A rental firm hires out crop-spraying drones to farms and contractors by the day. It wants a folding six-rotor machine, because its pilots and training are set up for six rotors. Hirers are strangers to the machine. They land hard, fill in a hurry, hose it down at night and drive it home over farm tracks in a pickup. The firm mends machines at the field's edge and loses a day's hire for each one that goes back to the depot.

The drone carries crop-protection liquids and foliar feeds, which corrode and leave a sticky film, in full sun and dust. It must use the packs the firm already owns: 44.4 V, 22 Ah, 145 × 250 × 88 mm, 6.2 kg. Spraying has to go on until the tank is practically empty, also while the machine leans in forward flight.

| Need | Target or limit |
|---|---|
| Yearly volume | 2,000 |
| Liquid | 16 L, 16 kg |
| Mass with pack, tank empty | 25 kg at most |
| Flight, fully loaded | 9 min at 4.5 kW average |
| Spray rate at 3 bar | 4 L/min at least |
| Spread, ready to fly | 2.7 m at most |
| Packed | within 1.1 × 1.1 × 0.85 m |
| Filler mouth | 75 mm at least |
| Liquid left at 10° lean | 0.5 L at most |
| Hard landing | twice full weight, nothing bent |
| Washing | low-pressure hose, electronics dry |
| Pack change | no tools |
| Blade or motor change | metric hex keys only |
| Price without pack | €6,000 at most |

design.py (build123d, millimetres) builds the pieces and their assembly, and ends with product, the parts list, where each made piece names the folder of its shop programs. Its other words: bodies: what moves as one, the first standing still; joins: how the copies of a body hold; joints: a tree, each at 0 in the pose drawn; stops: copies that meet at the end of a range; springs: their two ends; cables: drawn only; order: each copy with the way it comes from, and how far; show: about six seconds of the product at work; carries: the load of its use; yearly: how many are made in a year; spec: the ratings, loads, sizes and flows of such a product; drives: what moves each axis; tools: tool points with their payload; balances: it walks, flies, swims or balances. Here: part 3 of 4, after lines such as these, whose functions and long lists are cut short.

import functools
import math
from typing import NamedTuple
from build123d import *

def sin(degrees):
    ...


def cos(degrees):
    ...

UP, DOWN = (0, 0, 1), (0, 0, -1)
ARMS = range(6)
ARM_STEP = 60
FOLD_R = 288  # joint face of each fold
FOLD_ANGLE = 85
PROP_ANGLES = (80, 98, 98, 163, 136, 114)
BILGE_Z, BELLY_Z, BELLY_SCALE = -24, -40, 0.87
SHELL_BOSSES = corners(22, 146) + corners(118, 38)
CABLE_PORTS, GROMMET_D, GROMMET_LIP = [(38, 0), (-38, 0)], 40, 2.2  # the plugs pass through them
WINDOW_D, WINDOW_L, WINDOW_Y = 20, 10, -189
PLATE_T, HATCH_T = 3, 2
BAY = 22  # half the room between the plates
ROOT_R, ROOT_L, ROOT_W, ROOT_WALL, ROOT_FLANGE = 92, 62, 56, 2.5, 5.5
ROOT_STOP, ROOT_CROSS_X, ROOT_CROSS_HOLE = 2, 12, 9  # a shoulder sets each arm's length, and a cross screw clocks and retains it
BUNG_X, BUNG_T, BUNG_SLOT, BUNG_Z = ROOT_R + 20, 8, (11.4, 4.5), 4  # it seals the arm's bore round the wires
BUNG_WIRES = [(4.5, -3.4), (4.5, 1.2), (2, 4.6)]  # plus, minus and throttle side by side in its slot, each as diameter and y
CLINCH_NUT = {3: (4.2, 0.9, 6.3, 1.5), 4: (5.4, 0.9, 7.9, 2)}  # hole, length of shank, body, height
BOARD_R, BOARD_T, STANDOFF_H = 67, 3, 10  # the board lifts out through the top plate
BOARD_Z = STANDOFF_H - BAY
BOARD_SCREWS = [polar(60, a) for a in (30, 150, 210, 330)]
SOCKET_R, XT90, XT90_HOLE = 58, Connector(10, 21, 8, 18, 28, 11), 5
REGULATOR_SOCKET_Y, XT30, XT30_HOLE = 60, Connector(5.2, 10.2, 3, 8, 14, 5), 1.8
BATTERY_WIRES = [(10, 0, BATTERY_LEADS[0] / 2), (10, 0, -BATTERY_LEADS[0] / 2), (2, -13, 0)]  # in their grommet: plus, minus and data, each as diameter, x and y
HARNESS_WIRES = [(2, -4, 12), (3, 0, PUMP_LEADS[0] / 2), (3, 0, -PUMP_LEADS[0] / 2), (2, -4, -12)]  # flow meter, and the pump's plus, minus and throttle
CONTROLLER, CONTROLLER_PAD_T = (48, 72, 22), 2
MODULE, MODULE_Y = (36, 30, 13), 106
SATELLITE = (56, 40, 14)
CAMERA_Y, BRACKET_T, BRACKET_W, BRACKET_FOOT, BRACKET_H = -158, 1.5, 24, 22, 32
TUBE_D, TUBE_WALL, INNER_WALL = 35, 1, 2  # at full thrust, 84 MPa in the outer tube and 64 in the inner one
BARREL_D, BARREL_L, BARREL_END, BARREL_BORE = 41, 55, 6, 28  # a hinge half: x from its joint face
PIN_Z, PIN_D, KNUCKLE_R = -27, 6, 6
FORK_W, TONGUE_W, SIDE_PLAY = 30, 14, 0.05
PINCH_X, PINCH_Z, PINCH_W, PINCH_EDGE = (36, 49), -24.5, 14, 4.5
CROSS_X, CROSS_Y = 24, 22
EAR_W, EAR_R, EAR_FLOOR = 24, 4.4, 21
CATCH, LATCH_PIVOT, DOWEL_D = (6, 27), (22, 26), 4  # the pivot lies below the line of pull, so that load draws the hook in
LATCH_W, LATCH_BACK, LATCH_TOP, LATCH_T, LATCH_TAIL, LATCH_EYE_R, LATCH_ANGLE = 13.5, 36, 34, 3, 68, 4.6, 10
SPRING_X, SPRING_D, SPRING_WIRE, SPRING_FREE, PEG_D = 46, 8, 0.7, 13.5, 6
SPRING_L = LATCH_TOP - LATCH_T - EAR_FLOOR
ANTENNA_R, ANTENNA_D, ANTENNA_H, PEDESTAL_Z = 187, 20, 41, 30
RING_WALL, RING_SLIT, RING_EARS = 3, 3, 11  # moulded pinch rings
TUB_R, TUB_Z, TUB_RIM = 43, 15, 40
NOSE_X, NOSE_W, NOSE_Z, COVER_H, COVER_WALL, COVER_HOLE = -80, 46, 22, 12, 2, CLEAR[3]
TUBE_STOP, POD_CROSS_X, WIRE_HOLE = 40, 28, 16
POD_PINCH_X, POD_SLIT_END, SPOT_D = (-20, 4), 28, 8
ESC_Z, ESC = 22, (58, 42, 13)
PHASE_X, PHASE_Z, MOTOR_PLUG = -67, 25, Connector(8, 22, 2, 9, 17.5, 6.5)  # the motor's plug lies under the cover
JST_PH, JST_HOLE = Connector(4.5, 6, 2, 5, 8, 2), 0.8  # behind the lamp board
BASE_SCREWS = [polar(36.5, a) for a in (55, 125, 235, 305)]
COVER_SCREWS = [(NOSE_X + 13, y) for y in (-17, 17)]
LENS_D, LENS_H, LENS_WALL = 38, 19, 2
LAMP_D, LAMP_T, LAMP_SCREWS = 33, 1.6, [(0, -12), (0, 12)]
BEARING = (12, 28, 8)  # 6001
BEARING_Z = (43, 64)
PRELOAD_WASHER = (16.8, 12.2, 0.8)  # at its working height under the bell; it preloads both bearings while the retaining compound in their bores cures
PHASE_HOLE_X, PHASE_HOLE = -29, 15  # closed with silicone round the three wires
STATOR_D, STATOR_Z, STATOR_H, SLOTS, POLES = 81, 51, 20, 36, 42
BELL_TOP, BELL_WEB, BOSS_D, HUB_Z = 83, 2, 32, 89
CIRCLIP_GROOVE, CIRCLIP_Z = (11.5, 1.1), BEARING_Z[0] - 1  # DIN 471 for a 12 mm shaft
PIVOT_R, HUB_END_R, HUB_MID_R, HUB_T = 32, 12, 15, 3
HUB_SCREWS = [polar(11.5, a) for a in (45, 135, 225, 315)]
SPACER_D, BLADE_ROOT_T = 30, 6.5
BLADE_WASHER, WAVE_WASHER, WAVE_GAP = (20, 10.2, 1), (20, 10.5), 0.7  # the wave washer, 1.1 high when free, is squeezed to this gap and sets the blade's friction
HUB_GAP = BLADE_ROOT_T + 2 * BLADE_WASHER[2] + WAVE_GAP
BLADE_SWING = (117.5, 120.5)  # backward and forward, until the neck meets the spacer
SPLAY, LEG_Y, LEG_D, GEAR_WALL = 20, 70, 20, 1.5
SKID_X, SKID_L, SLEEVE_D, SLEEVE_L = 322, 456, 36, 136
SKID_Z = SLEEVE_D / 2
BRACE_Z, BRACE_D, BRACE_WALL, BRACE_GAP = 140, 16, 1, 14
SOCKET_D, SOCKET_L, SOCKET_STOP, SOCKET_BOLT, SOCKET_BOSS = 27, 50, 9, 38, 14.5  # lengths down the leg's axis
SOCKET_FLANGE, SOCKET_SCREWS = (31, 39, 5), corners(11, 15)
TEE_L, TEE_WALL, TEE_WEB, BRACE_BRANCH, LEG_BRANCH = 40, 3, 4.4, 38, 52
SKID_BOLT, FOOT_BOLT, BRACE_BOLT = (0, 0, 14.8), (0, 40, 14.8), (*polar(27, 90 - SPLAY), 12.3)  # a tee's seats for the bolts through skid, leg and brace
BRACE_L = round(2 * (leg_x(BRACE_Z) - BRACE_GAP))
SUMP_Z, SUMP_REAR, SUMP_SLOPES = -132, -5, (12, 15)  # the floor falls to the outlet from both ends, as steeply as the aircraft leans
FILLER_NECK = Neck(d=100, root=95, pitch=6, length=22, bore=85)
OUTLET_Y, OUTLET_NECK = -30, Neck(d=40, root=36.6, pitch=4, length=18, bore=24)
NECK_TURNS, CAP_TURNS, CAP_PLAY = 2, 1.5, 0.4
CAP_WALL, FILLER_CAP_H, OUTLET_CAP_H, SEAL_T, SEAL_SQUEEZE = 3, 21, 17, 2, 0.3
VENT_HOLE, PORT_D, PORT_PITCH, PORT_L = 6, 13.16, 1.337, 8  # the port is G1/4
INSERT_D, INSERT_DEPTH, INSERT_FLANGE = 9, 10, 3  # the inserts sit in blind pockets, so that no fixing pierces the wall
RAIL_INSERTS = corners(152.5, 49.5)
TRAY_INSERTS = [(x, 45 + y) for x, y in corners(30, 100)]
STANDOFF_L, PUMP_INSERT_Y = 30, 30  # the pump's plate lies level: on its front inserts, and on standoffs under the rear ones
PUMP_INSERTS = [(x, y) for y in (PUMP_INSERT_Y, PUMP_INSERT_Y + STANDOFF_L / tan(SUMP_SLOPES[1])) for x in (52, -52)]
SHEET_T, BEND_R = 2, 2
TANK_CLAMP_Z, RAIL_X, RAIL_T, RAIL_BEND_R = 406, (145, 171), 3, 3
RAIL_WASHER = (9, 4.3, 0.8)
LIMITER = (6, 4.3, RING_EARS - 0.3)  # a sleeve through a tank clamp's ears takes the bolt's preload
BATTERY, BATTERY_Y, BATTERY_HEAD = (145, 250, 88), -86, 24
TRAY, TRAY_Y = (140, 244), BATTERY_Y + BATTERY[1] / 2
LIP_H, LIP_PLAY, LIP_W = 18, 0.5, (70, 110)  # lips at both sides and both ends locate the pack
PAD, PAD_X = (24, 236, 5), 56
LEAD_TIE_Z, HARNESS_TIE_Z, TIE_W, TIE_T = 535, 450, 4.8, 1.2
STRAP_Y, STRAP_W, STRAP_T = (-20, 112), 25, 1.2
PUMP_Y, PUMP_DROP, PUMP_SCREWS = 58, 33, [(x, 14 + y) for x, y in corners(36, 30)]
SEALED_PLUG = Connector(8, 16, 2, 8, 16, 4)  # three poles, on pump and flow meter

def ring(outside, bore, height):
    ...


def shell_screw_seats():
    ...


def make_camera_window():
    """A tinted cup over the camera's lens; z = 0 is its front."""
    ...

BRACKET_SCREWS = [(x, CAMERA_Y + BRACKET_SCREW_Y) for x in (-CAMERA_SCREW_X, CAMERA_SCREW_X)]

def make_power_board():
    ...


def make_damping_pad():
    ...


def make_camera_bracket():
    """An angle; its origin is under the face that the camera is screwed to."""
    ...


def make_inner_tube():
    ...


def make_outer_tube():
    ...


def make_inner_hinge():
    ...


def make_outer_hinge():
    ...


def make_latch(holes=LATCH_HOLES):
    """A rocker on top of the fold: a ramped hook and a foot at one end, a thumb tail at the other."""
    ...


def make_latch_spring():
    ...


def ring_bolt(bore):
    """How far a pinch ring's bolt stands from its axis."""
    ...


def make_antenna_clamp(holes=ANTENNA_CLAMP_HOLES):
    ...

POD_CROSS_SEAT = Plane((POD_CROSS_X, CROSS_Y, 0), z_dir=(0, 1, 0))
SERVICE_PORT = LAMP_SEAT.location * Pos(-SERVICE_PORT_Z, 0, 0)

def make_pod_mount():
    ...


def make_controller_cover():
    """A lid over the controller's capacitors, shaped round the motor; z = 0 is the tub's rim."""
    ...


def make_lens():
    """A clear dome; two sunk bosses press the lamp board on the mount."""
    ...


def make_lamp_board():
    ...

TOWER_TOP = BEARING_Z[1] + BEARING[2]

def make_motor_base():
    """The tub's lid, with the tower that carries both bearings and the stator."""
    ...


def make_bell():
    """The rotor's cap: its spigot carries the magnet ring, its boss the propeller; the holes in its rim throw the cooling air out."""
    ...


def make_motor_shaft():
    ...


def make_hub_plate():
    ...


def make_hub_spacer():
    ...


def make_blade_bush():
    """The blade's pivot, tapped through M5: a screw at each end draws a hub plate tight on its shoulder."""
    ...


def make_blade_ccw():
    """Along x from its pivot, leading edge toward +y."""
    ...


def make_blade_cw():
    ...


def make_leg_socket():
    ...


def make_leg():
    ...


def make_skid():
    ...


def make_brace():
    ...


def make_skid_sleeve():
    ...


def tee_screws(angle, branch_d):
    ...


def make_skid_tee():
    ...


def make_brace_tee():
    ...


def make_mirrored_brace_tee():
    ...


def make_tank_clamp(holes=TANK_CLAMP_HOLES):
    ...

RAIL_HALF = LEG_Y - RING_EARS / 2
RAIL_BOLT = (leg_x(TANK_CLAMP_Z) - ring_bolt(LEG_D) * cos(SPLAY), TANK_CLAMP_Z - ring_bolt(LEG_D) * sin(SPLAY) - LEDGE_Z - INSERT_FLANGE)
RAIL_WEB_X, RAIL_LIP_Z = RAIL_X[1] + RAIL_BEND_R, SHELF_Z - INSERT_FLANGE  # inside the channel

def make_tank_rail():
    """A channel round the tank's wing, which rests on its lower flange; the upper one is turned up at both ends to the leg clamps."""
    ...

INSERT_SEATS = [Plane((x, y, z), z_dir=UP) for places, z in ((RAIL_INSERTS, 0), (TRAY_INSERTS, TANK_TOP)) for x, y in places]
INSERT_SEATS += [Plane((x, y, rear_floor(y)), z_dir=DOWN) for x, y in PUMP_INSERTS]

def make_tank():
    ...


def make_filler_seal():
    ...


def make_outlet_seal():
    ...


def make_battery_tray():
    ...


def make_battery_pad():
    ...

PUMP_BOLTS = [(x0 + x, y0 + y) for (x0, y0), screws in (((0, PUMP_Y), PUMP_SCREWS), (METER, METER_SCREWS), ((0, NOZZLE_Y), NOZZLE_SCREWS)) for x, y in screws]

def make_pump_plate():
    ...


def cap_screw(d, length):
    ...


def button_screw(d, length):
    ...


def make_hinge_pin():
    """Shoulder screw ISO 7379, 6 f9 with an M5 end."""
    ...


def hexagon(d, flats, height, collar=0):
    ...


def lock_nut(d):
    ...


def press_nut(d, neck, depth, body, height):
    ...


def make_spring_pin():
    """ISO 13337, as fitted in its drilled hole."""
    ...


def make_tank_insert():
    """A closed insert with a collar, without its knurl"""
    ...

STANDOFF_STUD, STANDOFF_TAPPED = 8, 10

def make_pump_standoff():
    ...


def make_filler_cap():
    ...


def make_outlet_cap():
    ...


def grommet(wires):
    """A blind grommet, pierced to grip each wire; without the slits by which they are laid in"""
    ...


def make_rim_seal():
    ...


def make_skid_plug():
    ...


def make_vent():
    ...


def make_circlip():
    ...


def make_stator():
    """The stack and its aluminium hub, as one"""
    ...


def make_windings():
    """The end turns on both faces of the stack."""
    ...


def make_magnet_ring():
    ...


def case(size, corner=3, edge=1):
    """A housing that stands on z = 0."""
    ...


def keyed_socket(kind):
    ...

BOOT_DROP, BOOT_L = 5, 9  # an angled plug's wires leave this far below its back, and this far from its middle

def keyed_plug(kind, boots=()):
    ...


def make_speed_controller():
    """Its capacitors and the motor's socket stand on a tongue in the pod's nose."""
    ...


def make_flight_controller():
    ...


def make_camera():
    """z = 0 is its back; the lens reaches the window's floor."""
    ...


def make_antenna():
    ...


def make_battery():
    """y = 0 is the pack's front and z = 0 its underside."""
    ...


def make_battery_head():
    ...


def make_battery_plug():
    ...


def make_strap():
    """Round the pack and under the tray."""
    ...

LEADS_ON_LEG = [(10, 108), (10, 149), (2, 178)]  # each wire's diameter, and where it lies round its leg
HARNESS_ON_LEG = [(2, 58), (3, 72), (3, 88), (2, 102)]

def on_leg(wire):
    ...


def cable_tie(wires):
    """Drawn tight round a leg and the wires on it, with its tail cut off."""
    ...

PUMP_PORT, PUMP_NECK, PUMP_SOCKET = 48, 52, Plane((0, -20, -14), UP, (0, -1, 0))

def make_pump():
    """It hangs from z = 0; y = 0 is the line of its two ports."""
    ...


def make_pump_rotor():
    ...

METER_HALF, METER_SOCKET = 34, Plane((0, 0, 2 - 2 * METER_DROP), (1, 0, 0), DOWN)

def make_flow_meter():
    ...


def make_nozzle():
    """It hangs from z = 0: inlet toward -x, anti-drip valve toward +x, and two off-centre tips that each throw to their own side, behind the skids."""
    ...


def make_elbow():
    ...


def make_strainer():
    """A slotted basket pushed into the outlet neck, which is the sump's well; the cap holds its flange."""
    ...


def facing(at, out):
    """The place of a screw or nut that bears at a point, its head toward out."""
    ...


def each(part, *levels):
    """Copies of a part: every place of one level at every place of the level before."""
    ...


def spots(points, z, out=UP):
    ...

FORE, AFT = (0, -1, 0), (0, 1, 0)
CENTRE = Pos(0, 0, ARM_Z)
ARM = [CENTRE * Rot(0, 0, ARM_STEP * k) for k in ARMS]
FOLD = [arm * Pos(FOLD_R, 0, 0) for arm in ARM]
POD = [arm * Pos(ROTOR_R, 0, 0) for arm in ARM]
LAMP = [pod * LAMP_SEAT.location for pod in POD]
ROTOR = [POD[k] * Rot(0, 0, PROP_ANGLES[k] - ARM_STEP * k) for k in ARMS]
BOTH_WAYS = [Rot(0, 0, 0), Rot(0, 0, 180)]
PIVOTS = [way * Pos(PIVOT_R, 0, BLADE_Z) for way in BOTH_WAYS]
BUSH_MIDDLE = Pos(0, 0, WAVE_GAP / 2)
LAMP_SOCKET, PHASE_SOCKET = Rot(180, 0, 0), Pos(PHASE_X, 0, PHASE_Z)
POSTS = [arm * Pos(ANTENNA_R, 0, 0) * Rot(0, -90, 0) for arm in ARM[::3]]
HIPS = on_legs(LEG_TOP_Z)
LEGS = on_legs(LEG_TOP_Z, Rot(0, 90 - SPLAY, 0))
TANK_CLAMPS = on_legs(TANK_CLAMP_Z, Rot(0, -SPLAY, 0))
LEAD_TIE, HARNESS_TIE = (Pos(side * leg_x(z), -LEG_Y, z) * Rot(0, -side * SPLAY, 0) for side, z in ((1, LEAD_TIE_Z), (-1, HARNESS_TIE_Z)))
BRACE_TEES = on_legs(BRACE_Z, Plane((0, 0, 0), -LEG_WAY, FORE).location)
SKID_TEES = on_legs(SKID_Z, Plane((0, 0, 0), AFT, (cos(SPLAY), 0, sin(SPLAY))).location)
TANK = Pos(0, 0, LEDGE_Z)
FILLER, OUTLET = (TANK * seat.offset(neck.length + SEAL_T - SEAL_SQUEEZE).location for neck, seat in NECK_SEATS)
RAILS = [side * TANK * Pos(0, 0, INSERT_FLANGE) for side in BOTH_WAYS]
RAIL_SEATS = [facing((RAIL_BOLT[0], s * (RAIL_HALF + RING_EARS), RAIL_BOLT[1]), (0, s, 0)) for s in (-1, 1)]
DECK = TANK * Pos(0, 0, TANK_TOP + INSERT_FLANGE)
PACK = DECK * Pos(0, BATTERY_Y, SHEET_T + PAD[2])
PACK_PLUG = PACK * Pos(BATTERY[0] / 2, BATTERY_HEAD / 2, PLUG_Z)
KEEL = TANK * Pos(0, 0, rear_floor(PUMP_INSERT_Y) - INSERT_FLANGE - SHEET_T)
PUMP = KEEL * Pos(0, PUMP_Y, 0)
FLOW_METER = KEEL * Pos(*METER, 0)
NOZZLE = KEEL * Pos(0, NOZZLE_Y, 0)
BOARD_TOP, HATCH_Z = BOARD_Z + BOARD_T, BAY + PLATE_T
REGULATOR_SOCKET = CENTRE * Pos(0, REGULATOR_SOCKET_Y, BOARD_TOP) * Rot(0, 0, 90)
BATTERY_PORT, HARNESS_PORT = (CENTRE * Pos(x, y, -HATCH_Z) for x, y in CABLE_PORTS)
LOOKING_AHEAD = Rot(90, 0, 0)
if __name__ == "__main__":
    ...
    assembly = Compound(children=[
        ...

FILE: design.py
        BATTERY_PORT * grommet(BATTERY_WIRES),  # Lead grommet-1
        CENTRE * Pos(0, 0, -HATCH_Z) * make_rim_seal(),  # Rim seal-1
        *each(hexagon(3, 5.5, STANDOFF_H), [CENTRE], spots(BOARD_SCREWS, -BAY)),  # Board pillar
        *each(button_screw(3, 8), [CENTRE], spots(BOARD_SCREWS, -HATCH_Z, DOWN)),  # Pillar screw
        *each(button_screw(3, 6), [CENTRE], spots(BOARD_SCREWS, BOARD_TOP)),  # Board screw
        CENTRE * Pos(0, 0, BOARD_Z) * make_power_board(),  # Power board-1
        *each(keyed_socket(XT90), ARM, [Pos(SOCKET_R, 0, BOARD_TOP)]),  # Power socket
        *each(keyed_plug(XT90, (-0.5, 0.5)), ARM, [Pos(SOCKET_R, 0, BOARD_TOP)]),  # Power plug
        REGULATOR_SOCKET * keyed_socket(XT30),  # Regulator socket-1
        REGULATOR_SOCKET * keyed_plug(XT30),  # Regulator plug-1
        CENTRE * Pos(0, 0, BOARD_TOP) * make_damping_pad(),  # Damping pad-1
        CENTRE * Pos(0, 0, BOARD_TOP + CONTROLLER_PAD_T) * make_flight_controller(),  # Flight controller-1
        CENTRE * Pos(0, MODULE_Y, -BAY) * case(MODULE),  # Regulator-1
        CENTRE * Pos(0, -MODULE_Y, -BAY) * case(MODULE),  # Radio receiver-1
        CENTRE * Pos(0, 0, HATCH_Z + HATCH_T) * case(SATELLITE),  # Satellite receiver-1
        CENTRE * Pos(0, CAMERA_Y, -BAY) * make_camera_bracket(),  # Camera bracket-1
        *each(button_screw(3, 8), [CENTRE], spots(BRACKET_SCREWS, BRACKET_T - BAY)),  # Bracket screw
        *each(press_nut(3, *CLINCH_NUT[3]), [CENTRE], spots(BRACKET_SCREWS, -HATCH_Z, DOWN)),  # Bracket nut
        CENTRE * Pos(0, CAMERA_Y, 0) * LOOKING_AHEAD * make_camera(),  # Camera-1
        *each(button_screw(3, 6), [CENTRE], spots([(x, CAMERA_Y + BRACKET_T) for x, _ in BRACKET_SCREWS], 0, AFT)),  # Camera screw
        CENTRE * facing((0, WINDOW_Y, 0), AFT) * make_camera_window(),  # Camera window-1
        *each(make_antenna_clamp(), POSTS),  # Antenna clamp
        *each(cap_screw(3, 16), POSTS, [facing((-ring_bolt(TUBE_D), RING_EARS / 2, 0), AFT)]),  # Antenna clamp screw
        *each(lock_nut(3), POSTS, [facing((-ring_bolt(TUBE_D), -RING_EARS / 2, 0), FORE)]),  # Antenna clamp nut
        *each(make_antenna(), POSTS, [facing((PEDESTAL_Z, 0, 0), (1, 0, 0))]),  # Antenna
        *each(hexagon(4, 7, 3.2), POSTS, [facing((PEDESTAL_Z - RING_WALL, 0, 0), (-1, 0, 0))]),  # Antenna nut
        *each(make_inner_tube(), ARM, [Pos(ROOT_R + ROOT_STOP, 0, 0)]),  # Inner tube
        *each(make_inner_hinge(), FOLD, BOTH_WAYS[1:]),  # Inner hinge
        *each(make_outer_hinge(), FOLD),  # Outer hinge
        *each(make_hinge_pin(), FOLD, [facing((0, FORK_W / 2, PIN_Z), AFT)]),  # Hinge pin
        *each(lock_nut(5), FOLD, [facing((0, -FORK_W / 2, PIN_Z), FORE)]),  # Hinge nut
        *each(cap_screw(4, 14), FOLD, BOTH_WAYS[1:], spots([(x, PINCH_W / 2) for x in PINCH_X], PINCH_Z, AFT)),  # Inner pinch screw
        *each(cap_screw(4, 14), FOLD, spots([(x, PINCH_W / 2) for x in PINCH_X], PINCH_Z, AFT)),  # Outer pinch screw
        *each(button_screw(3, 6), FOLD, BOTH_WAYS[1:], [facing((CROSS_X, CROSS_Y, 0), AFT)]),  # Inner cross screw
        *each(button_screw(3, 6), FOLD, [facing((CROSS_X, CROSS_Y, 0), AFT)]),  # Outer cross screw
        *each(make_spring_pin(), FOLD, [facing((-CATCH[0], -EAR_W / 2, CATCH[1]), AFT)]),  # Catch pin
        *each(make_spring_pin(), FOLD, [facing((LATCH_PIVOT[0], -EAR_W / 2, LATCH_PIVOT[1]), AFT)]),  # Latch pin
        *each(make_latch(), FOLD),  # Latch
        *each(make_latch_spring(), FOLD, [Pos(SPRING_X, 0, EAR_FLOOR)]),  # Latch spring
        *each(make_outer_tube(), FOLD, [Pos(BARREL_END, 0, 0)]),  # Outer tube
        *each(make_pod_mount(), POD),  # Pod mount
        *each(cap_screw(4, 14), POD, spots([(x, PINCH_W / 2) for x in POD_PINCH_X], PINCH_Z, AFT)),  # Pod pinch screw
        *each(button_screw(3, 6), POD, [POD_CROSS_SEAT.location]),  # Pod cross screw
        *each(button_screw(3, 6), POD, [SERVICE_PORT]),  # Port screw
        *each(ring(WIRE_HOLE + 0.1, WIRE_HOLE - 2, 4), POD, [Pos(0, 0, ESC_Z - 4.2)]),  # Wire bush
        *each(make_speed_controller(), POD, [Pos(0, 0, ESC_Z)]),  # Speed controller
        *each(keyed_plug(MOTOR_PLUG, (-1, 0, 1)), POD, [PHASE_SOCKET]),  # Phase plug
        *each(make_controller_cover(), POD, [Pos(0, 0, TUB_RIM)]),  # Controller cover
        *each(button_screw(3, 8), POD, spots(COVER_SCREWS, TUB_RIM + COVER_WALL)),  # Cover screw
        *each(make_lamp_board(), LAMP),  # Lamp board
        *each(keyed_socket(JST_PH), LAMP, [LAMP_SOCKET]),  # Lamp socket
        *each(keyed_plug(JST_PH), LAMP, [LAMP_SOCKET]),  # Lamp plug
        *each(make_lens(), LAMP),  # Lens
        *each(button_screw(2.5, 8), LAMP, spots(LAMP_SCREWS, LAMP_T + LENS_WALL)),  # Lens screw
        *each(make_motor_base(), POD),  # Motor base
        *each(cap_screw(3, 30), POD, spots(BASE_SCREWS, TUB_Z, DOWN)),  # Motor screw
        *each(ring(BEARING[1], 17.3, BEARING[2]), POD, [Pos(0, 0, z) for z in BEARING_Z]),  # Bearing outer ring
        *each(ring(17.1, BEARING[0], BEARING[2]), ROTOR, [Pos(0, 0, z) for z in BEARING_Z]),  # Bearing inner ring
        *each(make_stator(), POD),  # Stator
        *each(make_windings(), POD),  # Windings
        *each(make_magnet_ring(), ROTOR),  # Magnet ring
        *each(make_bell(), ROTOR),  # Bell
        *each(make_motor_shaft(), ROTOR),  # Motor shaft
        *each(make_circlip(), ROTOR, [Pos(0, 0, CIRCLIP_Z)]),  # Circlip
        *each(ring(*PRELOAD_WASHER), ROTOR, [Pos(0, 0, TOWER_TOP)]),  # Preload washer
        *each(make_hub_plate(), ROTOR, [Pos(0, 0, z) for z in (HUB_Z, HUB_Z + HUB_T + HUB_GAP)]),  # Hub plate
        *each(make_hub_spacer(), ROTOR, [Pos(0, 0, HUB_Z + HUB_T)]),  # Hub spacer
        *each(cap_screw(3, 22), ROTOR, spots(HUB_SCREWS, HUB_Z + 2 * HUB_T + HUB_GAP)),  # Hub screw
        *each(make_blade_cw(), ROTOR[0::2], PIVOTS),  # Blade CW
        *each(make_blade_ccw(), ROTOR[1::2], PIVOTS),  # Blade CCW
        *each(make_blade_bush(), ROTOR, PIVOTS, [BUSH_MIDDLE]),  # Blade bush
        *each(ring(*BLADE_WASHER), ROTOR, PIVOTS, [facing((0, 0, s * BLADE_ROOT_T / 2), (0, 0, s)) for s in (-1, 1)]),  # Friction washer
        *each(ring(*WAVE_WASHER, WAVE_GAP), ROTOR, PIVOTS, [Pos(0, 0, BLADE_ROOT_T / 2 + BLADE_WASHER[2])]),  # Wave washer
        *each(button_screw(5, 6), ROTOR, PIVOTS, [BUSH_MIDDLE], [facing((0, 0, s * (HUB_GAP / 2 + HUB_T)), (0, 0, s)) for s in (-1, 1)]),  # Blade bolt
        *each(make_leg_socket(), HIPS),  # Leg socket
        *each(button_screw(4, 10), HIPS, spots(SOCKET_SCREWS, PLATE_T)),  # Socket screw
        *each(make_leg(), LEGS, [Pos(SOCKET_STOP, 0, 0)]),  # Leg
        *each(cap_screw(4, 35), LEGS, [facing((SOCKET_BOLT, SOCKET_BOSS, 0), AFT)]),  # Leg bolt
        *each(lock_nut(4), LEGS, [facing((SOCKET_BOLT, -SOCKET_BOSS, 0), FORE)]),  # Leg nut
        *each(make_brace(), [Pos(-BRACE_L / 2, y, BRACE_Z) for y in (-LEG_Y, LEG_Y)]),  # Brace
        *each(make_brace_tee(), BRACE_TEES),  # Brace tee
        *each(make_mirrored_brace_tee(), BRACE_TEES, [Rot(0, 180, 0)]),  # Mirrored brace tee
        *each(cap_screw(3, 14), BRACE_TEES, spots(tee_screws(90 - SPLAY, BRACE_D), TEE_WEB)),  # Brace screw
        *each(lock_nut(3), BRACE_TEES, spots(tee_screws(90 - SPLAY, BRACE_D), -TEE_WEB, DOWN)),  # Brace nut
        *each(button_screw(3, 30), BRACE_TEES, [Pos(BRACE_BOLT)]),  # Brace bolt
        *each(lock_nut(3), BRACE_TEES, spots([BRACE_BOLT[:2]], -BRACE_BOLT[2], DOWN)),  # Brace bolt nut
        *each(make_skid(), SKID_TEES[::2], [Pos(LEG_Y - SKID_L / 2, 0, 0)]),  # Skid
        *each(make_skid_tee(), SKID_TEES, [Rot(0, turn, 0) for turn in (0, 180)]),  # Skid tee
        *each(cap_screw(3, 14), SKID_TEES, spots(tee_screws(90, LEG_D), TEE_WEB)),  # Skid screw
        *each(lock_nut(3), SKID_TEES, spots(tee_screws(90, LEG_D), -TEE_WEB, DOWN)),  # Skid nut
        *each(button_screw(3, 35), SKID_TEES, [Pos(SKID_BOLT), Pos(FOOT_BOLT)]),  # Skid bolt
        *each(lock_nut(3), SKID_TEES, spots([SKID_BOLT[:2], FOOT_BOLT[:2]], -SKID_BOLT[2], DOWN)),  # Skid bolt nut
        *each(make_skid_sleeve(), BOTH_WAYS, [Pos(SKID_X, 0, SKID_Z)], BOTH_WAYS, [Pos(0, -SKID_L / 2, 0) * Rot(0, 0, 90)]),  # Skid sleeve
        *each(make_skid_plug(), BOTH_WAYS, [Pos(SKID_X, 0, SKID_Z)], BOTH_WAYS, [facing((0, -SKID_L / 2, 0), FORE)]),  # Skid plug
        *each(make_tank_clamp(), TANK_CLAMPS),  # Tank clamp
        *each(make_spring_pin(), TANK_CLAMPS, [facing((0, -EAR_W / 2, 0), AFT)]),  # Tank clamp pin
        *each(ring(*LIMITER), RAILS, RAIL_SEATS, [Pos(0, 0, -LIMITER[2])]),  # Limiter
        *each(make_tank_rail(), RAILS),  # Tank rail
        *each(ring(*RAIL_WASHER), RAILS, RAIL_SEATS),  # Rail washer
        *each(cap_screw(4, 22), RAILS, RAIL_SEATS, [Pos(0, 0, RAIL_WASHER[2])]),  # Rail bolt
        *each(lock_nut(4), RAILS, [facing((RAIL_BOLT[0], s * (RAIL_HALF - RAIL_T), RAIL_BOLT[1]), (0, -s, 0)) for s in (-1, 1)]),  # Rail nut
        TANK * make_tank(),  # Tank-1

        *each(make_tank_insert(), [TANK], [seat.location for seat in INSERT_SEATS]),  # Tank insert
        *each(button_screw(5, 12), RAILS[:1], spots(RAIL_INSERTS, RAIL_T)),  # Rail screw
        FILLER * make_filler_cap(),  # Filler cap-1
        FILLER * Pos(0, 0, -SEAL_T) * make_filler_seal(),  # Filler seal-1
        FILLER * Pos(0, 0, CAP_WALL) * make_vent(),  # Vent valve-1
        TANK * Pos(0, OUTLET_Y, SUMP_Z - OUTLET_NECK.length) * make_strainer(),  # Strainer-1
        OUTLET * make_outlet_cap(),  # Outlet cap-1
        OUTLET * Pos(0, 0, -SEAL_T) * make_outlet_seal(),  # Outlet seal-1
        OUTLET * Pos(0, 0, PORT_L) * make_elbow(),  # Outlet elbow-1
        KEEL * make_pump_plate(),  # Pump plate-1
        *each(make_pump_standoff(), [TANK], [seat.offset(INSERT_FLANGE).location for seat in INSERT_SEATS[-2:]]),  # Pump standoff
        *each(button_screw(5, 10), [KEEL], spots(PUMP_INSERTS, 0, DOWN)),  # Pump plate screw
        *each(press_nut(4, *CLINCH_NUT[4]), [KEEL], spots(PUMP_BOLTS, SHEET_T)),  # Pump nut
        *each(button_screw(4, 8), [KEEL], spots(PUMP_BOLTS, -4, DOWN)),  # Pump screw
        PUMP * make_pump(),  # Pump-1
        PUMP * facing((0, PUMP_NECK, -PUMP_DROP), AFT) * make_pump_rotor(),  # Pump rotor-1
        FLOW_METER * make_flow_meter(),  # Flow meter-1
        *each(keyed_plug(SEALED_PLUG), [PUMP * PUMP_SOCKET.location, FLOW_METER * METER_SOCKET.location]),  # Harness plug
        NOZZLE * make_nozzle(),  # Nozzle-1
        DECK * Pos(0, TRAY_Y, 0) * make_battery_tray(),  # Battery tray-1
        *each(button_screw(5, 12), [DECK], spots(TRAY_INSERTS, SHEET_T)),  # Tray screw
        *each(make_battery_pad(), [DECK], [Pos(x, TRAY_Y, SHEET_T) for x in (PAD_X, -PAD_X)]),  # Battery pad
        PACK * make_battery(),  # Battery-1
        PACK * make_battery_head(),  # Battery head-1
        PACK_PLUG * make_battery_plug(),  # Battery plug-1
        *each(make_strap(), [PACK], [Pos(0, y - BATTERY_Y, 0) for y in STRAP_Y]),  # Battery strap
        LEAD_TIE * cable_tie(LEADS_ON_LEG),  # Lead tie-1
        HARNESS_TIE * cable_tie(HARNESS_ON_LEG),  # Harness tie-1
    ])


# ======== The product
def point(place, *at):
    return [round(v, 3) for v in (place * Pos(*at)).position]


def way(place, *along):
    return [round(v, 5) for v in ((place * Pos(*along)).position - place.position).normalized()]


def copies(name, count, first=1):
    return [f"{name}-{first + n}" for n in range(count)]


def nth(k, name, count=1):
    """The copies that belong to arm, leg or side k, if each has so many."""
    return copies(name, count, k * count + 1)


def blades(k):
    return nth(k // 2, "Blade CCW" if k % 2 else "Blade CW", 2)


def thread(male, d, pitch, start, end):
    return {"male": male, "d": d, "pitch": pitch, "from": list(start), "to": list(end)}


def made(names, material, finish):
    return {name: {"folder": name.lower().replace(" ", "_"), "material": material, "finish": finish} for name in names.split(", ")}


def standard(names, bought, finish="stainless steel"):
    return {name: {"bought": bought, "finish": finish} for name in names.split(", ")}


def unit(bought, material, finish, grams, **more):
    return {"bought": bought, "material": material, "finish": finish, "grams": grams, **more}


MOTOR_KIT = "frameless brushless outrunner motor 8120, 100 KV, 48 V, 3100 W, 36 slots, 42 poles"
PUMP_UNIT = "brushless motor 48 V 60 W with driver, on a diaphragm pump head with check valves, 5 L/min, 5 bar"
PACK_UNIT = "lithium battery pack 12S 44.4 V 22 Ah 25C, with protection board, fuse, thermistor and CAN data output"
PIECES = {
    **made("Hatch", "phenolic laminate", "#232527 plastic"),
    **made("Canopy, Lower shell", "ASA", "#0f52e0 plastic"),
    **made("Bottom plate, Top plate, Inner tube, Outer tube, Leg, Skid, Brace, Root clamp, Motor base, Bell, Hub plate, Hub spacer", "aluminium 6061-T6", "black anodised"),
    **made("Inner hinge, Outer hinge", "aluminium 7075-T6", "black anodised"),
    **made("Latch, Pod mount, Leg socket", "aluminium A380", "black paint"),
    **made("Camera bracket, Tank rail, Pump plate, Battery tray", "aluminium 5052-H32", "black anodised"),
    **made("Antenna clamp, Controller cover, Brace tee, Mirrored brace tee, Skid tee, Tank clamp", "PA6-GF30", "black plastic"),
    **made("Blade CW, Blade CCW", "PA6-GF30", "#8d9298 plastic"),
    **made("Lens", "PC", "#9ff0c8 clear plastic"),
    **made("Camera window", "PC", "#c8283c clear plastic"),
    **made("Motor shaft, Blade bush", "stainless steel 303", "stainless steel"),
    **made("Latch spring", "stainless steel 304", "stainless steel"),
    **made("Arm collar, Tube bung, Damping pad, Battery pad, Skid sleeve", "foam", "black rubber"),
    **made("Filler seal, Outlet seal", "rubber EPDM", "black rubber"),
    **made("Tank", "HDPE", "white plastic"),
    **made("Power board", "FR4", "black plastic"),
    **made("Lamp board", "FR4", "green plastic"),
    # Machine screws that have no lock nut are set with removable threadlocker
    **standard("Shell insert", "INSERT M3x3", "brass"),
    **standard("Canopy screw, Board screw, Camera screw, Inner cross screw, Outer cross screw, Pod cross screw, Port screw", "ISO7380 M3x6"),
    **standard("Pillar screw, Bracket screw, Root screw, Cover screw", "ISO7380 M3x8"),
    **standard("Brace bolt", "ISO7380 M3x30"),
    **standard("Skid bolt", "ISO7380 M3x35"),
    **standard("Lens screw", "ISO7380 M2.5x8"),
    **standard("Pump screw, Root cross screw", "ISO7380 M4x8"),
    **standard("Socket screw", "ISO7380 M4x10"),
    **standard("Rail screw, Tray screw", "ISO7380 M5x12"),
    **standard("Pump plate screw", "ISO7380 M5x10"),
    **standard("Blade bolt", "ISO7380 M5x6"),
    **standard("Hatch screw", "ISO4762 M3x8"),
    **standard("Brace screw, Skid screw", "ISO4762 M3x14"),
    **standard("Antenna clamp screw", "ISO4762 M3x16"),
    **standard("Hub screw", "ISO4762 M3x22"),
    **standard("Motor screw", "ISO4762 M3x30"),
    **standard("Inner pinch screw, Outer pinch screw, Pod pinch screw", "ISO4762 M4x14", "blackened steel"),
    **standard("Rail bolt", "ISO4762 M4x22"),
    **standard("Leg bolt", "ISO4762 M4x35"),
    **standard("Root bolt", "ISO4762 M4x55"),
    **standard("Shell screw", "TAPPING 2.9x13"),
    **standard("Hatch nut, Bracket nut", "CLINCH M3"),
    **standard("Root nut, Pump nut", "CLINCH M4"),
    **standard("Rail washer", "ISO7089 M4"),
    **standard("Antenna clamp nut, Brace nut, Brace bolt nut, Skid nut, Skid bolt nut", "ISO10511 M3"),
    **standard("Leg nut, Rail nut", "ISO10511 M4"),
    **standard("Hinge nut", "ISO7040 M5"),
    **standard("Antenna nut", "ISO4032 M4"),
    **standard("Bearing outer ring, Bearing inner ring", "BEARING 6001"),
    **{name: unit("slotted spring pin ISO 13337 4 x 24, light duty, stainless", "stainless spring steel 301", "stainless steel", 1, flexible=True)
       for name in ("Catch pin", "Latch pin", "Tank clamp pin")},
    "Friction washer": unit("thrust washer 10 x 20 x 1, stainless", "stainless steel", "stainless steel", 1.8),
    "Wave washer": unit("wave spring washer 10.5 x 20 x 0.25, three waves, 55 N at 0.7, free height 1.1", "stainless spring steel 301", "stainless steel", 0.5, flexible=True),
    "Preload washer": unit("wave spring washer for a 12 mm shaft, 25 N at 0.8, free height 1.4", "stainless spring steel 301", "stainless steel", 0.2, flexible=True),
    "Limiter": unit("compression limiter M4, 6 x 4.3 x 10.7, stainless", "stainless steel", "stainless steel", 1.2),
    "Hinge pin": unit("shoulder screw ISO 7379 6 x 30, M5, class 12.9, zinc flake", "alloy steel 42CrMo4", "zinc steel", 10, threads=[thread(True, 5, 0.8, (0, 0, -FORK_W), (0, 0, -FORK_W - 9.5))]),
    "Circlip": unit("shaft circlip DIN 471 12 x 1, groove 11.5 x 1.1", "spring steel", "blackened steel", 0.5, flexible=True),
    "Board pillar": unit("brass board pillar, tapped through M3, 10 long", "brass", "brass", 1.7, threads=[thread(False, 3, 0.5, (0, 0, 0), (0, 0, STANDOFF_H))]),
    **{name: unit(f"split cable-entry grommet for a 40 mm hole, 3 mm panel, {len(wires)} wires", "rubber EPDM", "black rubber", 12, flexible=True)
       for name, wires in (("Grommet", HARNESS_WIRES), ("Lead grommet", BATTERY_WIRES))},
    "Rim seal": unit("self-adhesive closed-cell EPDM foam strip 4 x 3", "foam", "black rubber", 2),
    "Wire bush": unit("silicone cable bush, plain, 16 x 14 x 4", "silicone", "black rubber", 0.3),
    "Tank insert": unit("knurled heat-set insert M5, closed end, with collar, stainless", "stainless steel", "stainless steel", 5,
                        threads=[thread(False, 5, 0.8, (0, 0, INSERT_FLANGE), (0, 0, 1.5 - INSERT_DEPTH))]),
    "Pump standoff": unit("male-female hexagon standoff M5 x 30 + 8, 8 across flats, stainless", "stainless steel", "stainless steel", 13,
                          threads=[thread(True, 5, 0.8, (0, 0, 0), (0, 0, -STANDOFF_STUD)), thread(False, 5, 0.8, (0, 0, STANDOFF_L), (0, 0, STANDOFF_L - STANDOFF_TAPPED))]),
    "Filler cap": unit("sprayer tank cap, moulded thread 100 x 6, with a 6 mm vent hole", "PP", "black plastic", 55),
    "Outlet cap": unit("tank outlet cap, moulded thread 40 x 4, with a G1/4 port", "PP", "black plastic", 12, threads=[thread(False, PORT_D, PORT_PITCH, (0, 0, PORT_L), (0, 0, 0))]),
    "Skid plug": unit("rubber end plug for round tube 20 x 1.5", "rubber", "black rubber", 7),
    "Vent valve": unit("umbrella vent valve for a 6 mm hole", "rubber EPDM", "black rubber", 1),
    "Strainer": unit("flanged suction strainer 24 mm, 50 mesh", "PP", "blue plastic", 3),
    "Outlet elbow": unit("push-in elbow G1/4 with O-ring, 12 mm tube, 10 bar", "PBT", "black plastic", 26, threads=[thread(True, PORT_D, PORT_PITCH, (0, 0, 0), (0, 0, -7))]),
    "Nozzle": unit("boomless twin spray nozzle, 12 mm push-in inlet, anti-drip valve 0.7 bar, two off-centre tips OC-06, 4.7 L/min at 3 bar", "acetal", "black plastic", 60),
    "Flow meter": unit("turbine flow meter 0.3 to 8 L/min, 5 V, 12 mm push-in ports", "acetal", "white plastic", 55),
    "Pump": unit(PUMP_UNIT, "PA6-GF30", "black plastic", 320),
    "Pump rotor": unit(PUMP_UNIT, "aluminium", "black paint", 70),
    "Stator": unit(MOTOR_KIT, "laminated silicon steel", "steel", 210),
    "Windings": unit(MOTOR_KIT, "copper, varnished", "copper", 100),
    "Magnet ring": unit(MOTOR_KIT, "steel ring with neodymium magnets", "black paint", 140),
    "Speed controller": unit("brushless motor speed controller, field-oriented, 12S 80 A, potted, with 5 V lamp output", "aluminium", "dark grey paint", 85),
    "Flight controller": unit("flight controller with inertial sensors and barometer, 5 V 3 W", "aluminium", "dark grey paint", 90),
    "Regulator": unit("power management module: regulator 60 V in, 5 V 5 A out, with voltage sensing for the flight controller", "aluminium", "dark grey paint", 40),
    "Radio receiver": unit("radio and video link 2.4 GHz with two whip aerials, 5 V 2 W", "ABS", "black plastic", 25),
    "Satellite receiver": unit("RTK satellite receiver for two antennas, 5 V 2 W", "aluminium", "dark grey paint", 55),
    "Antenna": unit("helical satellite antenna with M4 stud and lead", "ASA", "black plastic", 18, threads=[thread(True, 4, 0.7, (0, 0, 0), (0, 0, -6.3))]),
    "Camera": unit("FPV camera module 19 x 19, 5 V 1 W", "aluminium", "black paint", 14, threads=[thread(False, 3, 0.5, (x, 0, 0), (x, 0, 7)) for x, _ in BRACKET_SCREWS]),
    "Power socket": unit("XT90 socket, upright, for boards, 90 A", "PA6", "yellow plastic", 7),
    "Power plug": unit("XT90 plug, angled, 90 A", "PA6", "yellow plastic", 9),
    "Phase plug": unit("three-pole motor plug, angled, keyed, 4 mm contacts, 75 A", "PA6", "yellow plastic", 6),
    "Regulator socket": unit("XT30 socket, upright, for boards, 15 A", "PA6", "yellow plastic", 1),
    "Regulator plug": unit("XT30 plug, 15 A", "PA6", "yellow plastic", 1),
    "Lamp socket": unit("JST PH header, two poles, 2 A", "PA6", "white plastic", 0.1),
    "Lamp plug": unit("JST PH plug, two poles, 2 A", "PA6", "white plastic", 0.1),
    "Harness plug": unit("sealed three-pole plug, keyed, IP67, 5 A", "PA6", "black plastic", 3),
    "Battery plug": unit("anti-spark battery plug with data pins, for 4 AWG, 250 A, 400 A for 30 s", "PA6", "black plastic", 55),
    "Battery": unit(PACK_UNIT, "aluminium", "#b9bec4 paint", 5850),
    "Battery head": unit(PACK_UNIT, "PC-ABS", "black plastic", 350),
    "Battery strap": unit("hook-and-loop strap 25 x 550", "fabric", "black fabric", 15, flexible=True),
    **{name: unit("cable tie 4.8 x 200, nylon, 220 N", "PA6", "black plastic", 1, flexible=True) for name in ("Lead tie", "Harness tie")},
}

BODIES = {"frame": [], "pump rotor": ["Pump rotor-1"], "filler cap": ["Filler cap-1", "Filler seal-1", "Vent valve-1"]}
JOINTS = [{"name": "pump", "type": "hinge", "on": "frame", "moves": "pump rotor", "at": point(PUMP, 0, PUMP_NECK + 12, -PUMP_DROP), "axis": AFT},
          {"name": "filler cap", "type": "screw", "on": "frame", "moves": "filler cap", "at": point(FILLER, 0, 0, -10), "axis": UP, "pitch": FILLER_NECK.pitch, "range": [0, 360 * NECK_TURNS], "comes_out": True}]
DRIVES = [{"joint": "pump", "by": ["Pump-1", "Pump rotor-1"], "rated": 0.12, "peak": 0.3, "speed": 21000, "brake": False}]
STOPS, SPRINGS = [], []
# "glue" under a module or pad is adhesive tape, under a speed controller heat-conducting adhesive; the battery's head is part of the pack as sold
# "press" on a plug means plugged in by hand, and "tie" on a strap its hook-and-loop lap
# "press" on an insert means set with heat
JOINS = [["Camera window-1", "Camera-1", "glue"], ["Damping pad-1", "Power board-1", "glue"], ["Flight controller-1", "Damping pad-1", "glue"],
         ["Regulator-1", "Bottom plate-1", "glue"], ["Radio receiver-1", "Bottom plate-1", "glue"], ["Satellite receiver-1", "Hatch-1", "glue"],
         ["Filler seal-1", "Filler cap-1", "press"], ["Vent valve-1", "Filler cap-1", "snap"], ["Outlet seal-1", "Outlet cap-1", "press"],
         ["Rim seal-1", "Bottom plate-1", "glue"], ["Regulator socket-1", "Power board-1", "solder"], ["Regulator plug-1", "Regulator socket-1", "press"],
         ["Strainer-1", "Tank-1", "press"], ["Harness plug-1", "Pump-1", "press"], ["Harness plug-2", "Flow meter-1", "press"],
         ["Battery head-1", "Battery-1", "glue"], ["Battery plug-1", "Battery head-1", "press"],
         *[[nut, "Bottom plate-1", "press"] for nut in copies("Root nut", 24) + copies("Bracket nut", 2)],
         *[[nut, "Top plate-1", "press"] for nut in copies("Hatch nut", 4)],
         *[[nut, "Pump plate-1", "press"] for nut in copies("Pump nut", len(PUMP_BOLTS))],
         *[[insert, "Lower shell-1", "press"] for insert in copies("Shell insert", 8)],
         *[[insert, "Tank-1", "press"] for insert in copies("Tank insert", 12)],
         *[[rubber, "Bottom plate-1", "snap"] for rubber in ("Grommet-1", "Lead grommet-1")],
         *[[pad, "Battery tray-1", "glue"] for pad in copies("Battery pad", 2)],
         *[[strap, "Battery-1", "tie"] for strap in copies("Battery strap", 2)], ["Lead tie-1", "Leg-1", "tie"], ["Harness tie-1", "Leg-4", "tie"],
         ["Antenna clamp-1", "Inner tube-1", "clamp"], ["Antenna clamp-2", "Inner tube-4", "clamp"]]
for k in range(len(LEGS)):  # each tee clamps its skid or brace as well as its leg, and is bolted through it
    leg, skid = f"Leg-{k + 1}", f"Skid-{k // 2 + 1}"
    JOINS += [[f"Tank clamp-{k + 1}", leg, "clamp"], [f"Tank clamp pin-{k + 1}", leg, "press"], [f"Skid sleeve-{k + 1}", skid, "press"], [f"Skid plug-{k + 1}", skid, "press"],
              *[[half, leg, "clamp"] for half in nth(k, "Skid tee", 2) + nth(k, "Brace tee") + nth(k, "Mirrored brace tee")]]

ON_ARM = {"Outer hinge": 1, "Outer pinch screw": 2, "Outer cross screw": 1, "Latch pin": 1, "Latch spring": 1, "Outer tube": 1, "Pod mount": 1, "Pod pinch screw": 2,
          "Pod cross screw": 1, "Wire bush": 1, "Speed controller": 1, "Phase plug": 1, "Controller cover": 1, "Cover screw": 2, "Lamp board": 1, "Lamp socket": 1,
          "Lamp plug": 1, "Port screw": 1, "Lens": 1, "Lens screw": 2, "Motor base": 1, "Motor screw": 4, "Bearing outer ring": 2, "Stator": 1, "Windings": 1}
ON_ROTOR = {"Bell": 1, "Magnet ring": 1, "Motor shaft": 1, "Bearing inner ring": 2, "Circlip": 1, "Hub plate": 2, "Hub spacer": 1, "Hub screw": 4, "Blade bush": 2,
            "Friction washer": 4, "Wave washer": 2, "Blade bolt": 4, "Preload washer": 1}
CROSSWISE = [(ARM_STEP * k - PROP_ANGLES[k]) % 180 - 90 for k in ARMS]  # turns each propeller square to its arm, so that it clears the floor as the arm folds
for k in ARMS:
    n = k + 1
    arm, latch, rotor, fold = f"arm {n}", f"latch {n}", f"rotor {n}", f"fold {n}"
    across = way(ARM[k], 0, 1, 0)
    BODIES[arm] = [copy for name, count in ON_ARM.items() for copy in nth(k, name, count)]
    BODIES[latch] = nth(k, "Latch")
    BODIES[rotor] = [copy for name, count in ON_ROTOR.items() for copy in nth(k, name, count)]
    JOINTS += [{"name": fold, "type": "hinge", "on": "frame", "moves": arm, "at": point(FOLD[k], 0, 0, PIN_Z), "axis": across, "range": [0, FOLD_ANGLE],
                "after": {latch: LATCH_ANGLE, rotor: CROSSWISE[k]}, "holds_by": [f"Latch-{n}", f"Catch pin-{n}"]},
               {"name": latch, "type": "hinge", "on": arm, "moves": latch, "at": point(FOLD[k], LATCH_PIVOT[0], 0, LATCH_PIVOT[1]), "axis": across, "range": [0, LATCH_ANGLE]},
               {"name": rotor, "type": "hinge", "on": arm, "moves": rotor, "at": point(POD[k], 0, 0, BEARING_Z[1]), "axis": UP}]
    DRIVES.append({"joint": rotor, "by": [f"Stator-{n}", f"Magnet ring-{n}"], "rated": 2.6, "peak": 6, "speed": 24000, "brake": False})
    STOPS += [{"joint": fold, "at": angle, "between": [f"Outer hinge-{n}", f"Inner hinge-{n}"]} for angle in (0, FOLD_ANGLE)]
    STOPS += [{"joint": latch, "at": angle, "between": [f"Latch-{n}", f"Outer hinge-{n}"]} for angle in (0, LATCH_ANGLE)]
    SPRINGS.append({"copy": f"Latch spring-{n}", "from": [arm, point(FOLD[k], SPRING_X, 0, EAR_FLOOR)], "to": [latch, point(FOLD[k], SPRING_X, 0, EAR_FLOOR + SPRING_L)]})
    for blade, letter, pivot, washer in zip(blades(k), "ab", PIVOTS, nth(k, "Friction washer", 4)[1::2]):
        BODIES[f"blade {n}{letter}"] = [blade]
        JOINTS.append({"name": f"blade {n}{letter}", "type": "hinge", "on": rotor, "moves": f"blade {n}{letter}", "at": point(ROTOR[k] * pivot, 0, 0, 0), "axis": UP,
                       "range": [-BLADE_SWING[0], BLADE_SWING[1]] if k % 2 else [-BLADE_SWING[1], BLADE_SWING[0]], "holds_by": [washer, blade]})
    JOINS += [[f"Root clamp-{n}", f"Inner tube-{n}", "clamp"], [f"Arm collar-{n}", f"Inner tube-{n}", "press"], [f"Tube bung-{n}", f"Inner tube-{n}", "press"],
              [f"Inner hinge-{n}", f"Inner tube-{n}", "clamp"], [f"Outer hinge-{n}", f"Outer tube-{n}", "clamp"], [f"Pod mount-{n}", f"Outer tube-{n}", "clamp"],
              [f"Catch pin-{n}", f"Inner hinge-{n}", "press"], [f"Latch pin-{n}", f"Outer hinge-{n}", "press"],
              [f"Power socket-{n}", "Power board-1", "solder"], [f"Power plug-{n}", f"Power socket-{n}", "press"],
              [f"Wire bush-{n}", f"Pod mount-{n}", "press"], [f"Phase plug-{n}", f"Speed controller-{n}", "press"],
              [f"Lamp socket-{n}", f"Lamp board-{n}", "solder"], [f"Lamp plug-{n}", f"Lamp socket-{n}", "press"],
              [f"Speed controller-{n}", f"Pod mount-{n}", "glue"], [f"Stator-{n}", f"Motor base-{n}", "glue"], [f"Magnet ring-{n}", f"Bell-{n}", "press"],
              [f"Motor shaft-{n}", f"Bell-{n}", "press"], *[[race, f"Motor base-{n}", "press"] for race in nth(k, "Bearing outer ring", 2)],
              *[[race, f"Motor shaft-{n}", "glue"] for race in nth(k, "Bearing inner ring", 2)]]


# ---- Order of assembly. Wires are drawn through each arm as its pod goes on; leads and hoses are plugged in with their units
def put(names, source=None, travel=30, **how):
    names = [names] if isinstance(names, str) else names
    return {"put": names, **({"from": list(source), "travel": travel} if source else {}), **how}


def group(name, steps, source, travel, **how):
    """Built aside, then put on."""
    return [{"group": name, "steps": steps}, put("@" + name, source, travel, **how)]


def motor_steps(k):
    outer, inner = nth(k, "Bearing outer ring", 2), nth(k, "Bearing inner ring", 2)
    bell = [put(nth(k, "Bell")), put(nth(k, "Motor shaft"), UP, 60), put(nth(k, "Magnet ring"), DOWN, 45)]
    return [put(nth(k, "Motor base")), put([outer[0], inner[0]], DOWN), put([outer[1], inner[1]], UP), put(nth(k, "Stator") + nth(k, "Windings"), UP),
            put(nth(k, "Preload washer"), UP), *group(f"bell {k + 1}", bell, UP, 45), put(nth(k, "Circlip"), DOWN, 10)]


def arm_steps(k):
    out, back, left, right, lamp = way(ARM[k], 1, 0, 0), way(ARM[k], -1, 0, 0), way(ARM[k], 0, 1, 0), way(ARM[k], 0, -1, 0), way(LAMP[k], 0, 0, 1)
    pod = [put(nth(k, "Pod mount")), put(nth(k, "Wire bush"), UP), put(nth(k, "Speed controller"), UP),
           *group(f"motor {k + 1}", motor_steps(k), UP, 20), put(nth(k, "Motor screw", 4), DOWN, 80),
           put(nth(k, "Phase plug"), UP, 60), put(nth(k, "Controller cover"), UP, 60), put(nth(k, "Cover screw", 2), UP, 70),
           *group(f"lamp {k + 1}", [put(nth(k, "Lamp board")), *[put(nth(k, name), way(LAMP[k], *DOWN)) for name in ("Lamp socket", "Lamp plug")]], lamp, 30),
           put(nth(k, "Lens"), lamp), put(nth(k, "Lens screw", 2) + nth(k, "Port screw"), lamp)]
    stub = [put(nth(k, "Inner hinge")), put(nth(k, "Catch pin"), left, 40), put(nth(k, "Inner tube"), back, 60), put(nth(k, "Inner cross screw"), right),
            put(nth(k, "Inner pinch screw", 2), right, 40)]
    if k % 3 == 0:
        post = k // 3
        stub += [put(nth(post, "Antenna clamp"), back, 120), put(nth(post, "Antenna clamp screw"), left, 40), put(nth(post, "Antenna clamp nut"), right),
                 put(nth(post, "Antenna nut"), back, 110), put(nth(post, "Antenna"), UP)]
    stub += [put(nth(k, "Arm collar"), back, 80), put(nth(k, "Tube bung"), back, 40)]
    return [put(nth(k, "Outer hinge")), put(nth(k, "Outer tube"), out, 60), put(nth(k, "Outer cross screw"), left), put(nth(k, "Outer pinch screw", 2), left, 40),
            *group(f"pod {k + 1}", pod, out, 130), put(nth(k, "Pod cross screw"), left), put(nth(k, "Pod pinch screw", 2), left, 60),
            *group(f"stub {k + 1}", stub, back, 30), put(nth(k, "Hinge pin"), left, 70), put(nth(k, "Hinge nut"), right, 40),
            put(nth(k, "Latch spring"), UP), put(nth(k, "Latch"), UP), put(nth(k, "Latch pin"), left, 60)]


def propeller_steps(k):
    plates, washers, bolts = nth(k, "Hub plate", 2), nth(k, "Friction washer", 4), nth(k, "Blade bolt", 4)
    return [put(plates[0]), put(nth(k, "Blade bush", 2), UP), put(bolts[0::2], DOWN), put(nth(k, "Hub spacer"), UP), put(washers[0::2], UP), put(blades(k), UP),
            put(washers[1::2], UP), put(nth(k, "Wave washer", 2), UP), put(plates[1], UP), put(bolts[1::2], UP)]


ORDER = [put("Bottom plate-1"), put(copies("Root nut", 24) + copies("Bracket nut", 2), DOWN), put(copies("Root clamp", 6), UP), put(copies("Root screw", 12), DOWN),
         put(copies("Board pillar", 4), UP, 50), put(copies("Pillar screw", 4), DOWN), put(["Grommet-1", "Lead grommet-1", "Rim seal-1"], DOWN),
         *group("camera", [put("Camera bracket-1"), put("Camera-1", FORE), put(copies("Camera screw", 2), AFT), put("Camera window-1", FORE)], UP, 50),
         put(copies("Bracket screw", 2), UP, 55),
         *group("lower shell", [put("Lower shell-1"), *[put(insert, seat.z_dir, 15) for insert, seat in zip(copies("Shell insert", 8), shell_screw_seats())]], DOWN, 60),
         put(copies("Shell screw", len(SHELL_BOSSES)), UP, 60), put(copies("Leg socket", 4), DOWN), put(copies("Socket screw", 16), UP, 60)]
for k, leg in enumerate(LEGS):
    ORDER += [put(nth(k, "Leg"), way(leg, 1, 0, 0), 60), put(nth(k, "Leg bolt"), way(leg, 0, 1, 0), 45), put(nth(k, "Leg nut"), way(leg, 0, -1, 0), 15),
              put(nth(k, "Tank clamp"), way(leg, 1, 0, 0), 430), put(nth(k, "Tank clamp pin") + nth(k, "Limiter"), way(leg, 0, 1 if k % 2 else -1, 0))]
ORDER += [put(nth(k, "Mirrored brace tee" if k < 2 else "Brace tee"), AFT) for k in range(4)] + [put(copies("Brace", 2), FORE)]
for k, tee in enumerate(BRACE_TEES):
    ORDER += [put(nth(k, "Brace tee" if k < 2 else "Mirrored brace tee"), FORE), put(nth(k, "Brace screw", 2) + nth(k, "Brace bolt"), way(tee, *UP), 40),
              put(nth(k, "Brace nut", 2) + nth(k, "Brace bolt nut"), way(tee, *DOWN))]
for k, tee in enumerate(SKID_TEES[::2]):
    halves, outward, inward = nth(k, "Skid tee", 4), way(tee, *UP), way(tee, *DOWN)
    ORDER += [put(halves[1::2], inward), put(nth(k, "Skid"), outward), put(halves[0::2], outward),
              put(nth(k, "Skid screw", 4) + nth(k, "Skid bolt", 4), outward, 45), put(nth(k, "Skid nut", 4) + nth(k, "Skid bolt nut", 4), inward)]
    for sleeve, plug, end in zip(nth(k, "Skid sleeve", 2), nth(k, "Skid plug", 2), (-1, 1)):
        ORDER += [put(sleeve, way(tee, end, 0, 0), 150), put(plug, way(tee, end, 0, 0))]
    ORDER.append(put(nth(k, "Tank rail"), way(RAILS[k], -1, 0, 0), 40))
    for washer, bolt, nut, end in zip(nth(k, "Rail washer", 2), nth(k, "Rail bolt", 2), nth(k, "Rail nut", 2), (-1, 1)):
        ORDER += [put(washer, way(RAILS[k], 0, end, 0)), put(bolt, way(RAILS[k], 0, end, 0)), put(nut, way(RAILS[k], 0, -end, 0), 15)]
ORDER += [*group("power board", [put("Power board-1"), put([*copies("Power socket", 6), "Regulator socket-1"], UP)], UP, 50), put(copies("Board screw", 4), UP, 45),
          put("Damping pad-1", UP, 45), put("Flight controller-1", UP, 45), put(["Regulator-1", "Radio receiver-1", "Regulator plug-1"], UP, 50)]
for k in ARMS:
    ORDER += [*group(f"arm {k + 1}", arm_steps(k), way(ARM[k], 1, 0, 0), 100), put(nth(k, "Root cross screw"), UP)]
ORDER += [*group("top plate", [put("Top plate-1"), put(copies("Hatch nut", 4), DOWN)], UP, 80), put(copies("Root bolt", 24), UP, 70),
          put(copies("Power plug", 6), UP, 40), put("Hatch-1", UP), put(copies("Hatch screw", 4), UP), put("Satellite receiver-1", UP), put("Canopy-1", UP, 100),
          *[put(screw, seat.z_dir, 15) for screw, seat in zip(copies("Canopy screw", 8), shell_screw_seats())]]
PUMP_STEPS = [put("Pump plate-1"), put(copies("Pump nut", len(PUMP_BOLTS)), UP), put(["Pump-1", "Pump rotor-1"], DOWN), put("Flow meter-1", DOWN), put("Nozzle-1", DOWN),
              put(copies("Pump screw", len(PUMP_BOLTS)), DOWN, 70), put("Harness plug-1", FORE), put("Harness plug-2", DOWN, 40)]
TANK_STEPS = [put("Tank-1"), put(copies("Tank insert", 8), UP), put(copies("Tank insert", 4, 9), DOWN), put("Strainer-1", DOWN, 45),
              *group("outlet", [put("Outlet cap-1"), put("Outlet seal-1", UP), put("Outlet elbow-1", DOWN)], DOWN, 20, lead=OUTLET_NECK.pitch, at=point(OUTLET, 0, 0, 0)),
              put(copies("Pump standoff", 2), DOWN),
              *group("pump", PUMP_STEPS, DOWN, 30), put(copies("Pump plate screw", 4), DOWN, 70),
              put("Battery tray-1", UP), put(copies("Tray screw", 4), UP), put(copies("Battery pad", 2), UP)]
ORDER += [*group("tank", TANK_STEPS, FORE, 380),
          *[{"put": [screw], "path": [[0, 0, 20], [x, 0, 0]]} for screw, (x, _) in zip(copies("Rail screw", 4), RAIL_INSERTS)],
          {"put": ["Battery-1", "Battery head-1"], "path": [[0, 0, LIP_H], [0, 300, 0]]}, put([*copies("Battery strap", 2), "Lead tie-1", "Harness tie-1"], in_place="tied"),
          put("Battery plug-1", (1, 0, 0), 20),
          *group("filler cap", [put("Filler cap-1"), put("Filler seal-1", DOWN), put("Vent valve-1", UP)], UP, 24, lead=FILLER_NECK.pitch, at=point(FILLER, 0, 0, 0))]
for k in ARMS:
    ORDER += [*group(f"propeller {k + 1}", propeller_steps(k), UP, 30), put(nth(k, "Hub screw", 4), UP)]


# ---- Cables. The three hoses and the two whip aerials stand here too, and the signal leads are without their plugs
def cable(d, finish, *stops):
    """Each stop: the body, a place, and a point and a direction at that place."""
    return {"d": d, "finish": finish, "through": [[body, point(place, *at), way(place, *along)] for body, place, at, along in stops]}


def fixed(place, *stops):
    return [("frame", place, at, along) for at, along in stops]


def slack(k, y):
    """Waves in an outer tube, which pay out the 35 mm that folding takes."""
    return [(f"arm {k + 1}", FOLD[k], (40 + 45 * n, y, z), OUT) for n, z in enumerate((-4, *(11.5, -11.5) * 4))]


def through_bung(wire):
    return [((x, wire[1], BUNG_Z), OUT) for x in (BUNG_X, BUNG_X + BUNG_T)]


OUT, IN = (1, 0, 0), (-1, 0, 0)
POLES_OF = ((1, "red rubber"), (-1, "black rubber"))
SIGNAL_Y, SIGNAL_Z, UNDER_BOARD = 13, BOARD_TOP + CONTROLLER_PAD_T + 14, BOARD_Z - 1.4
CABLES = []
for k in ARMS:
    arm = f"arm {k + 1}"
    for (side, colour), wire in zip(POLES_OF, BUNG_WIRES):
        y = 2.6 * side
        CABLES += [cable(wire[0], colour, *fixed(ARM[k], ((SOCKET_R + BOOT_L, -side * XT90.pitch / 2, BOARD_TOP + XT90.top - BOOT_DROP), OUT), *through_bung(wire), ((FOLD_R - 40, -y, -4), OUT)),
                         *slack(k, -y), (arm, POD[k], (-16, -y, -5), OUT), (arm, POD[k], (0, -y, 11), UP), (arm, POD[k], (0, -y, ESC_Z), UP)),
                   cable(1.2, colour, (arm, POD[k], (5, side, ESC_Z), DOWN), (arm, POD[k], (5, side, 10), DOWN), (arm, POD[k], (17, 2 * side, -7), OUT),
                         (arm, LAMP[k], (0, side * JST_PH.pitch / 2, -JST_PH.top), UP))]
    edge = min((half - sign * SIGNAL_Y * lean) / abs(run) for half, run, lean, sign in (
        (CONTROLLER[0] / 2, cos(ARM_STEP * k), -sin(ARM_STEP * k), math.copysign(1, cos(ARM_STEP * k))),
        (CONTROLLER[1] / 2, sin(ARM_STEP * k), cos(ARM_STEP * k), math.copysign(1, sin(ARM_STEP * k)))) if abs(run) > 0.1)
    CABLES.append(cable(2, "grey rubber", *fixed(ARM[k], ((edge, SIGNAL_Y, SIGNAL_Z), OUT), ((SOCKET_R + 8, SIGNAL_Y, SIGNAL_Z), OUT), *through_bung(BUNG_WIRES[2]), ((FOLD_R - 40, 7, -4), OUT)),
                        *slack(k, 7), (arm, POD[k], (-16, 0, 2), OUT), (arm, POD[k], (-5, 0, 13), UP), (arm, POD[k], (-5, 0, ESC_Z), UP)))
    level = PHASE_Z + MOTOR_PLUG.top - BOOT_DROP
    CABLES += [cable(3.5, "black rubber", (arm, POD[k], (PHASE_HOLE_X + 4, 3.6 * n, STATOR_Z - 3), DOWN), (arm, POD[k], (PHASE_HOLE_X - 7, 3.6 * n, level), IN),
                     (arm, POD[k], (PHASE_X + BOOT_L, MOTOR_PLUG.pitch * n, level), IN)) for n in (-1, 0, 1)]


def tied(place, wire):
    return fixed(place, *(((*on_leg(wire), z), DOWN) for z in (TIE_W, -TIE_W)))


def out_of_the_bay(port, wire, top=PLATE_T + GROMMET_LIP):
    """Down through a grommet and the belly."""
    return fixed(port, *(((*wire[1:], z), DOWN) for z in (top, BELLY_Z + HATCH_Z)))


def down_the_left(n):
    """A wire of the pump's harness, from its tie to the tank's flank."""
    return tied(HARNESS_TIE, HARNESS_ON_LEG[n]) + fixed(TANK, ((-RAIL_WEB_X - RAIL_T - 5, -24 - 4 * n, -14), (0, 0.3, -1)), ((-176, -16 - 4 * n, -42), (0.6, 0.3, -1)))


def to_the_pump(n):
    back, x = PUMP_SOCKET.origin.Y - SEALED_PLUG.top, (n - 2) * SEALED_PLUG.pitch
    return down_the_left(n) + fixed(TANK, ((-96, 6 - x, -130), (1, 0.1, -0.8))) + fixed(PUMP, ((-20, back - 16 - x, PUMP_SOCKET.origin.Z), OUT), ((x, back, PUMP_SOCKET.origin.Z), AFT))


def round_the_board(side):
    """From the flight controller's left side, round the board's edge to its underside."""
    return fixed(CENTRE, ((-CONTROLLER[0] / 2, side * 16, 0), IN), ((-72, side * 16, 0), IN), ((-79, side * 16, UNDER_BOARD / 2), DOWN), ((-72, side * 15, UNDER_BOARD), OUT),
                 ((-48.5, side * 12, UNDER_BOARD), OUT))
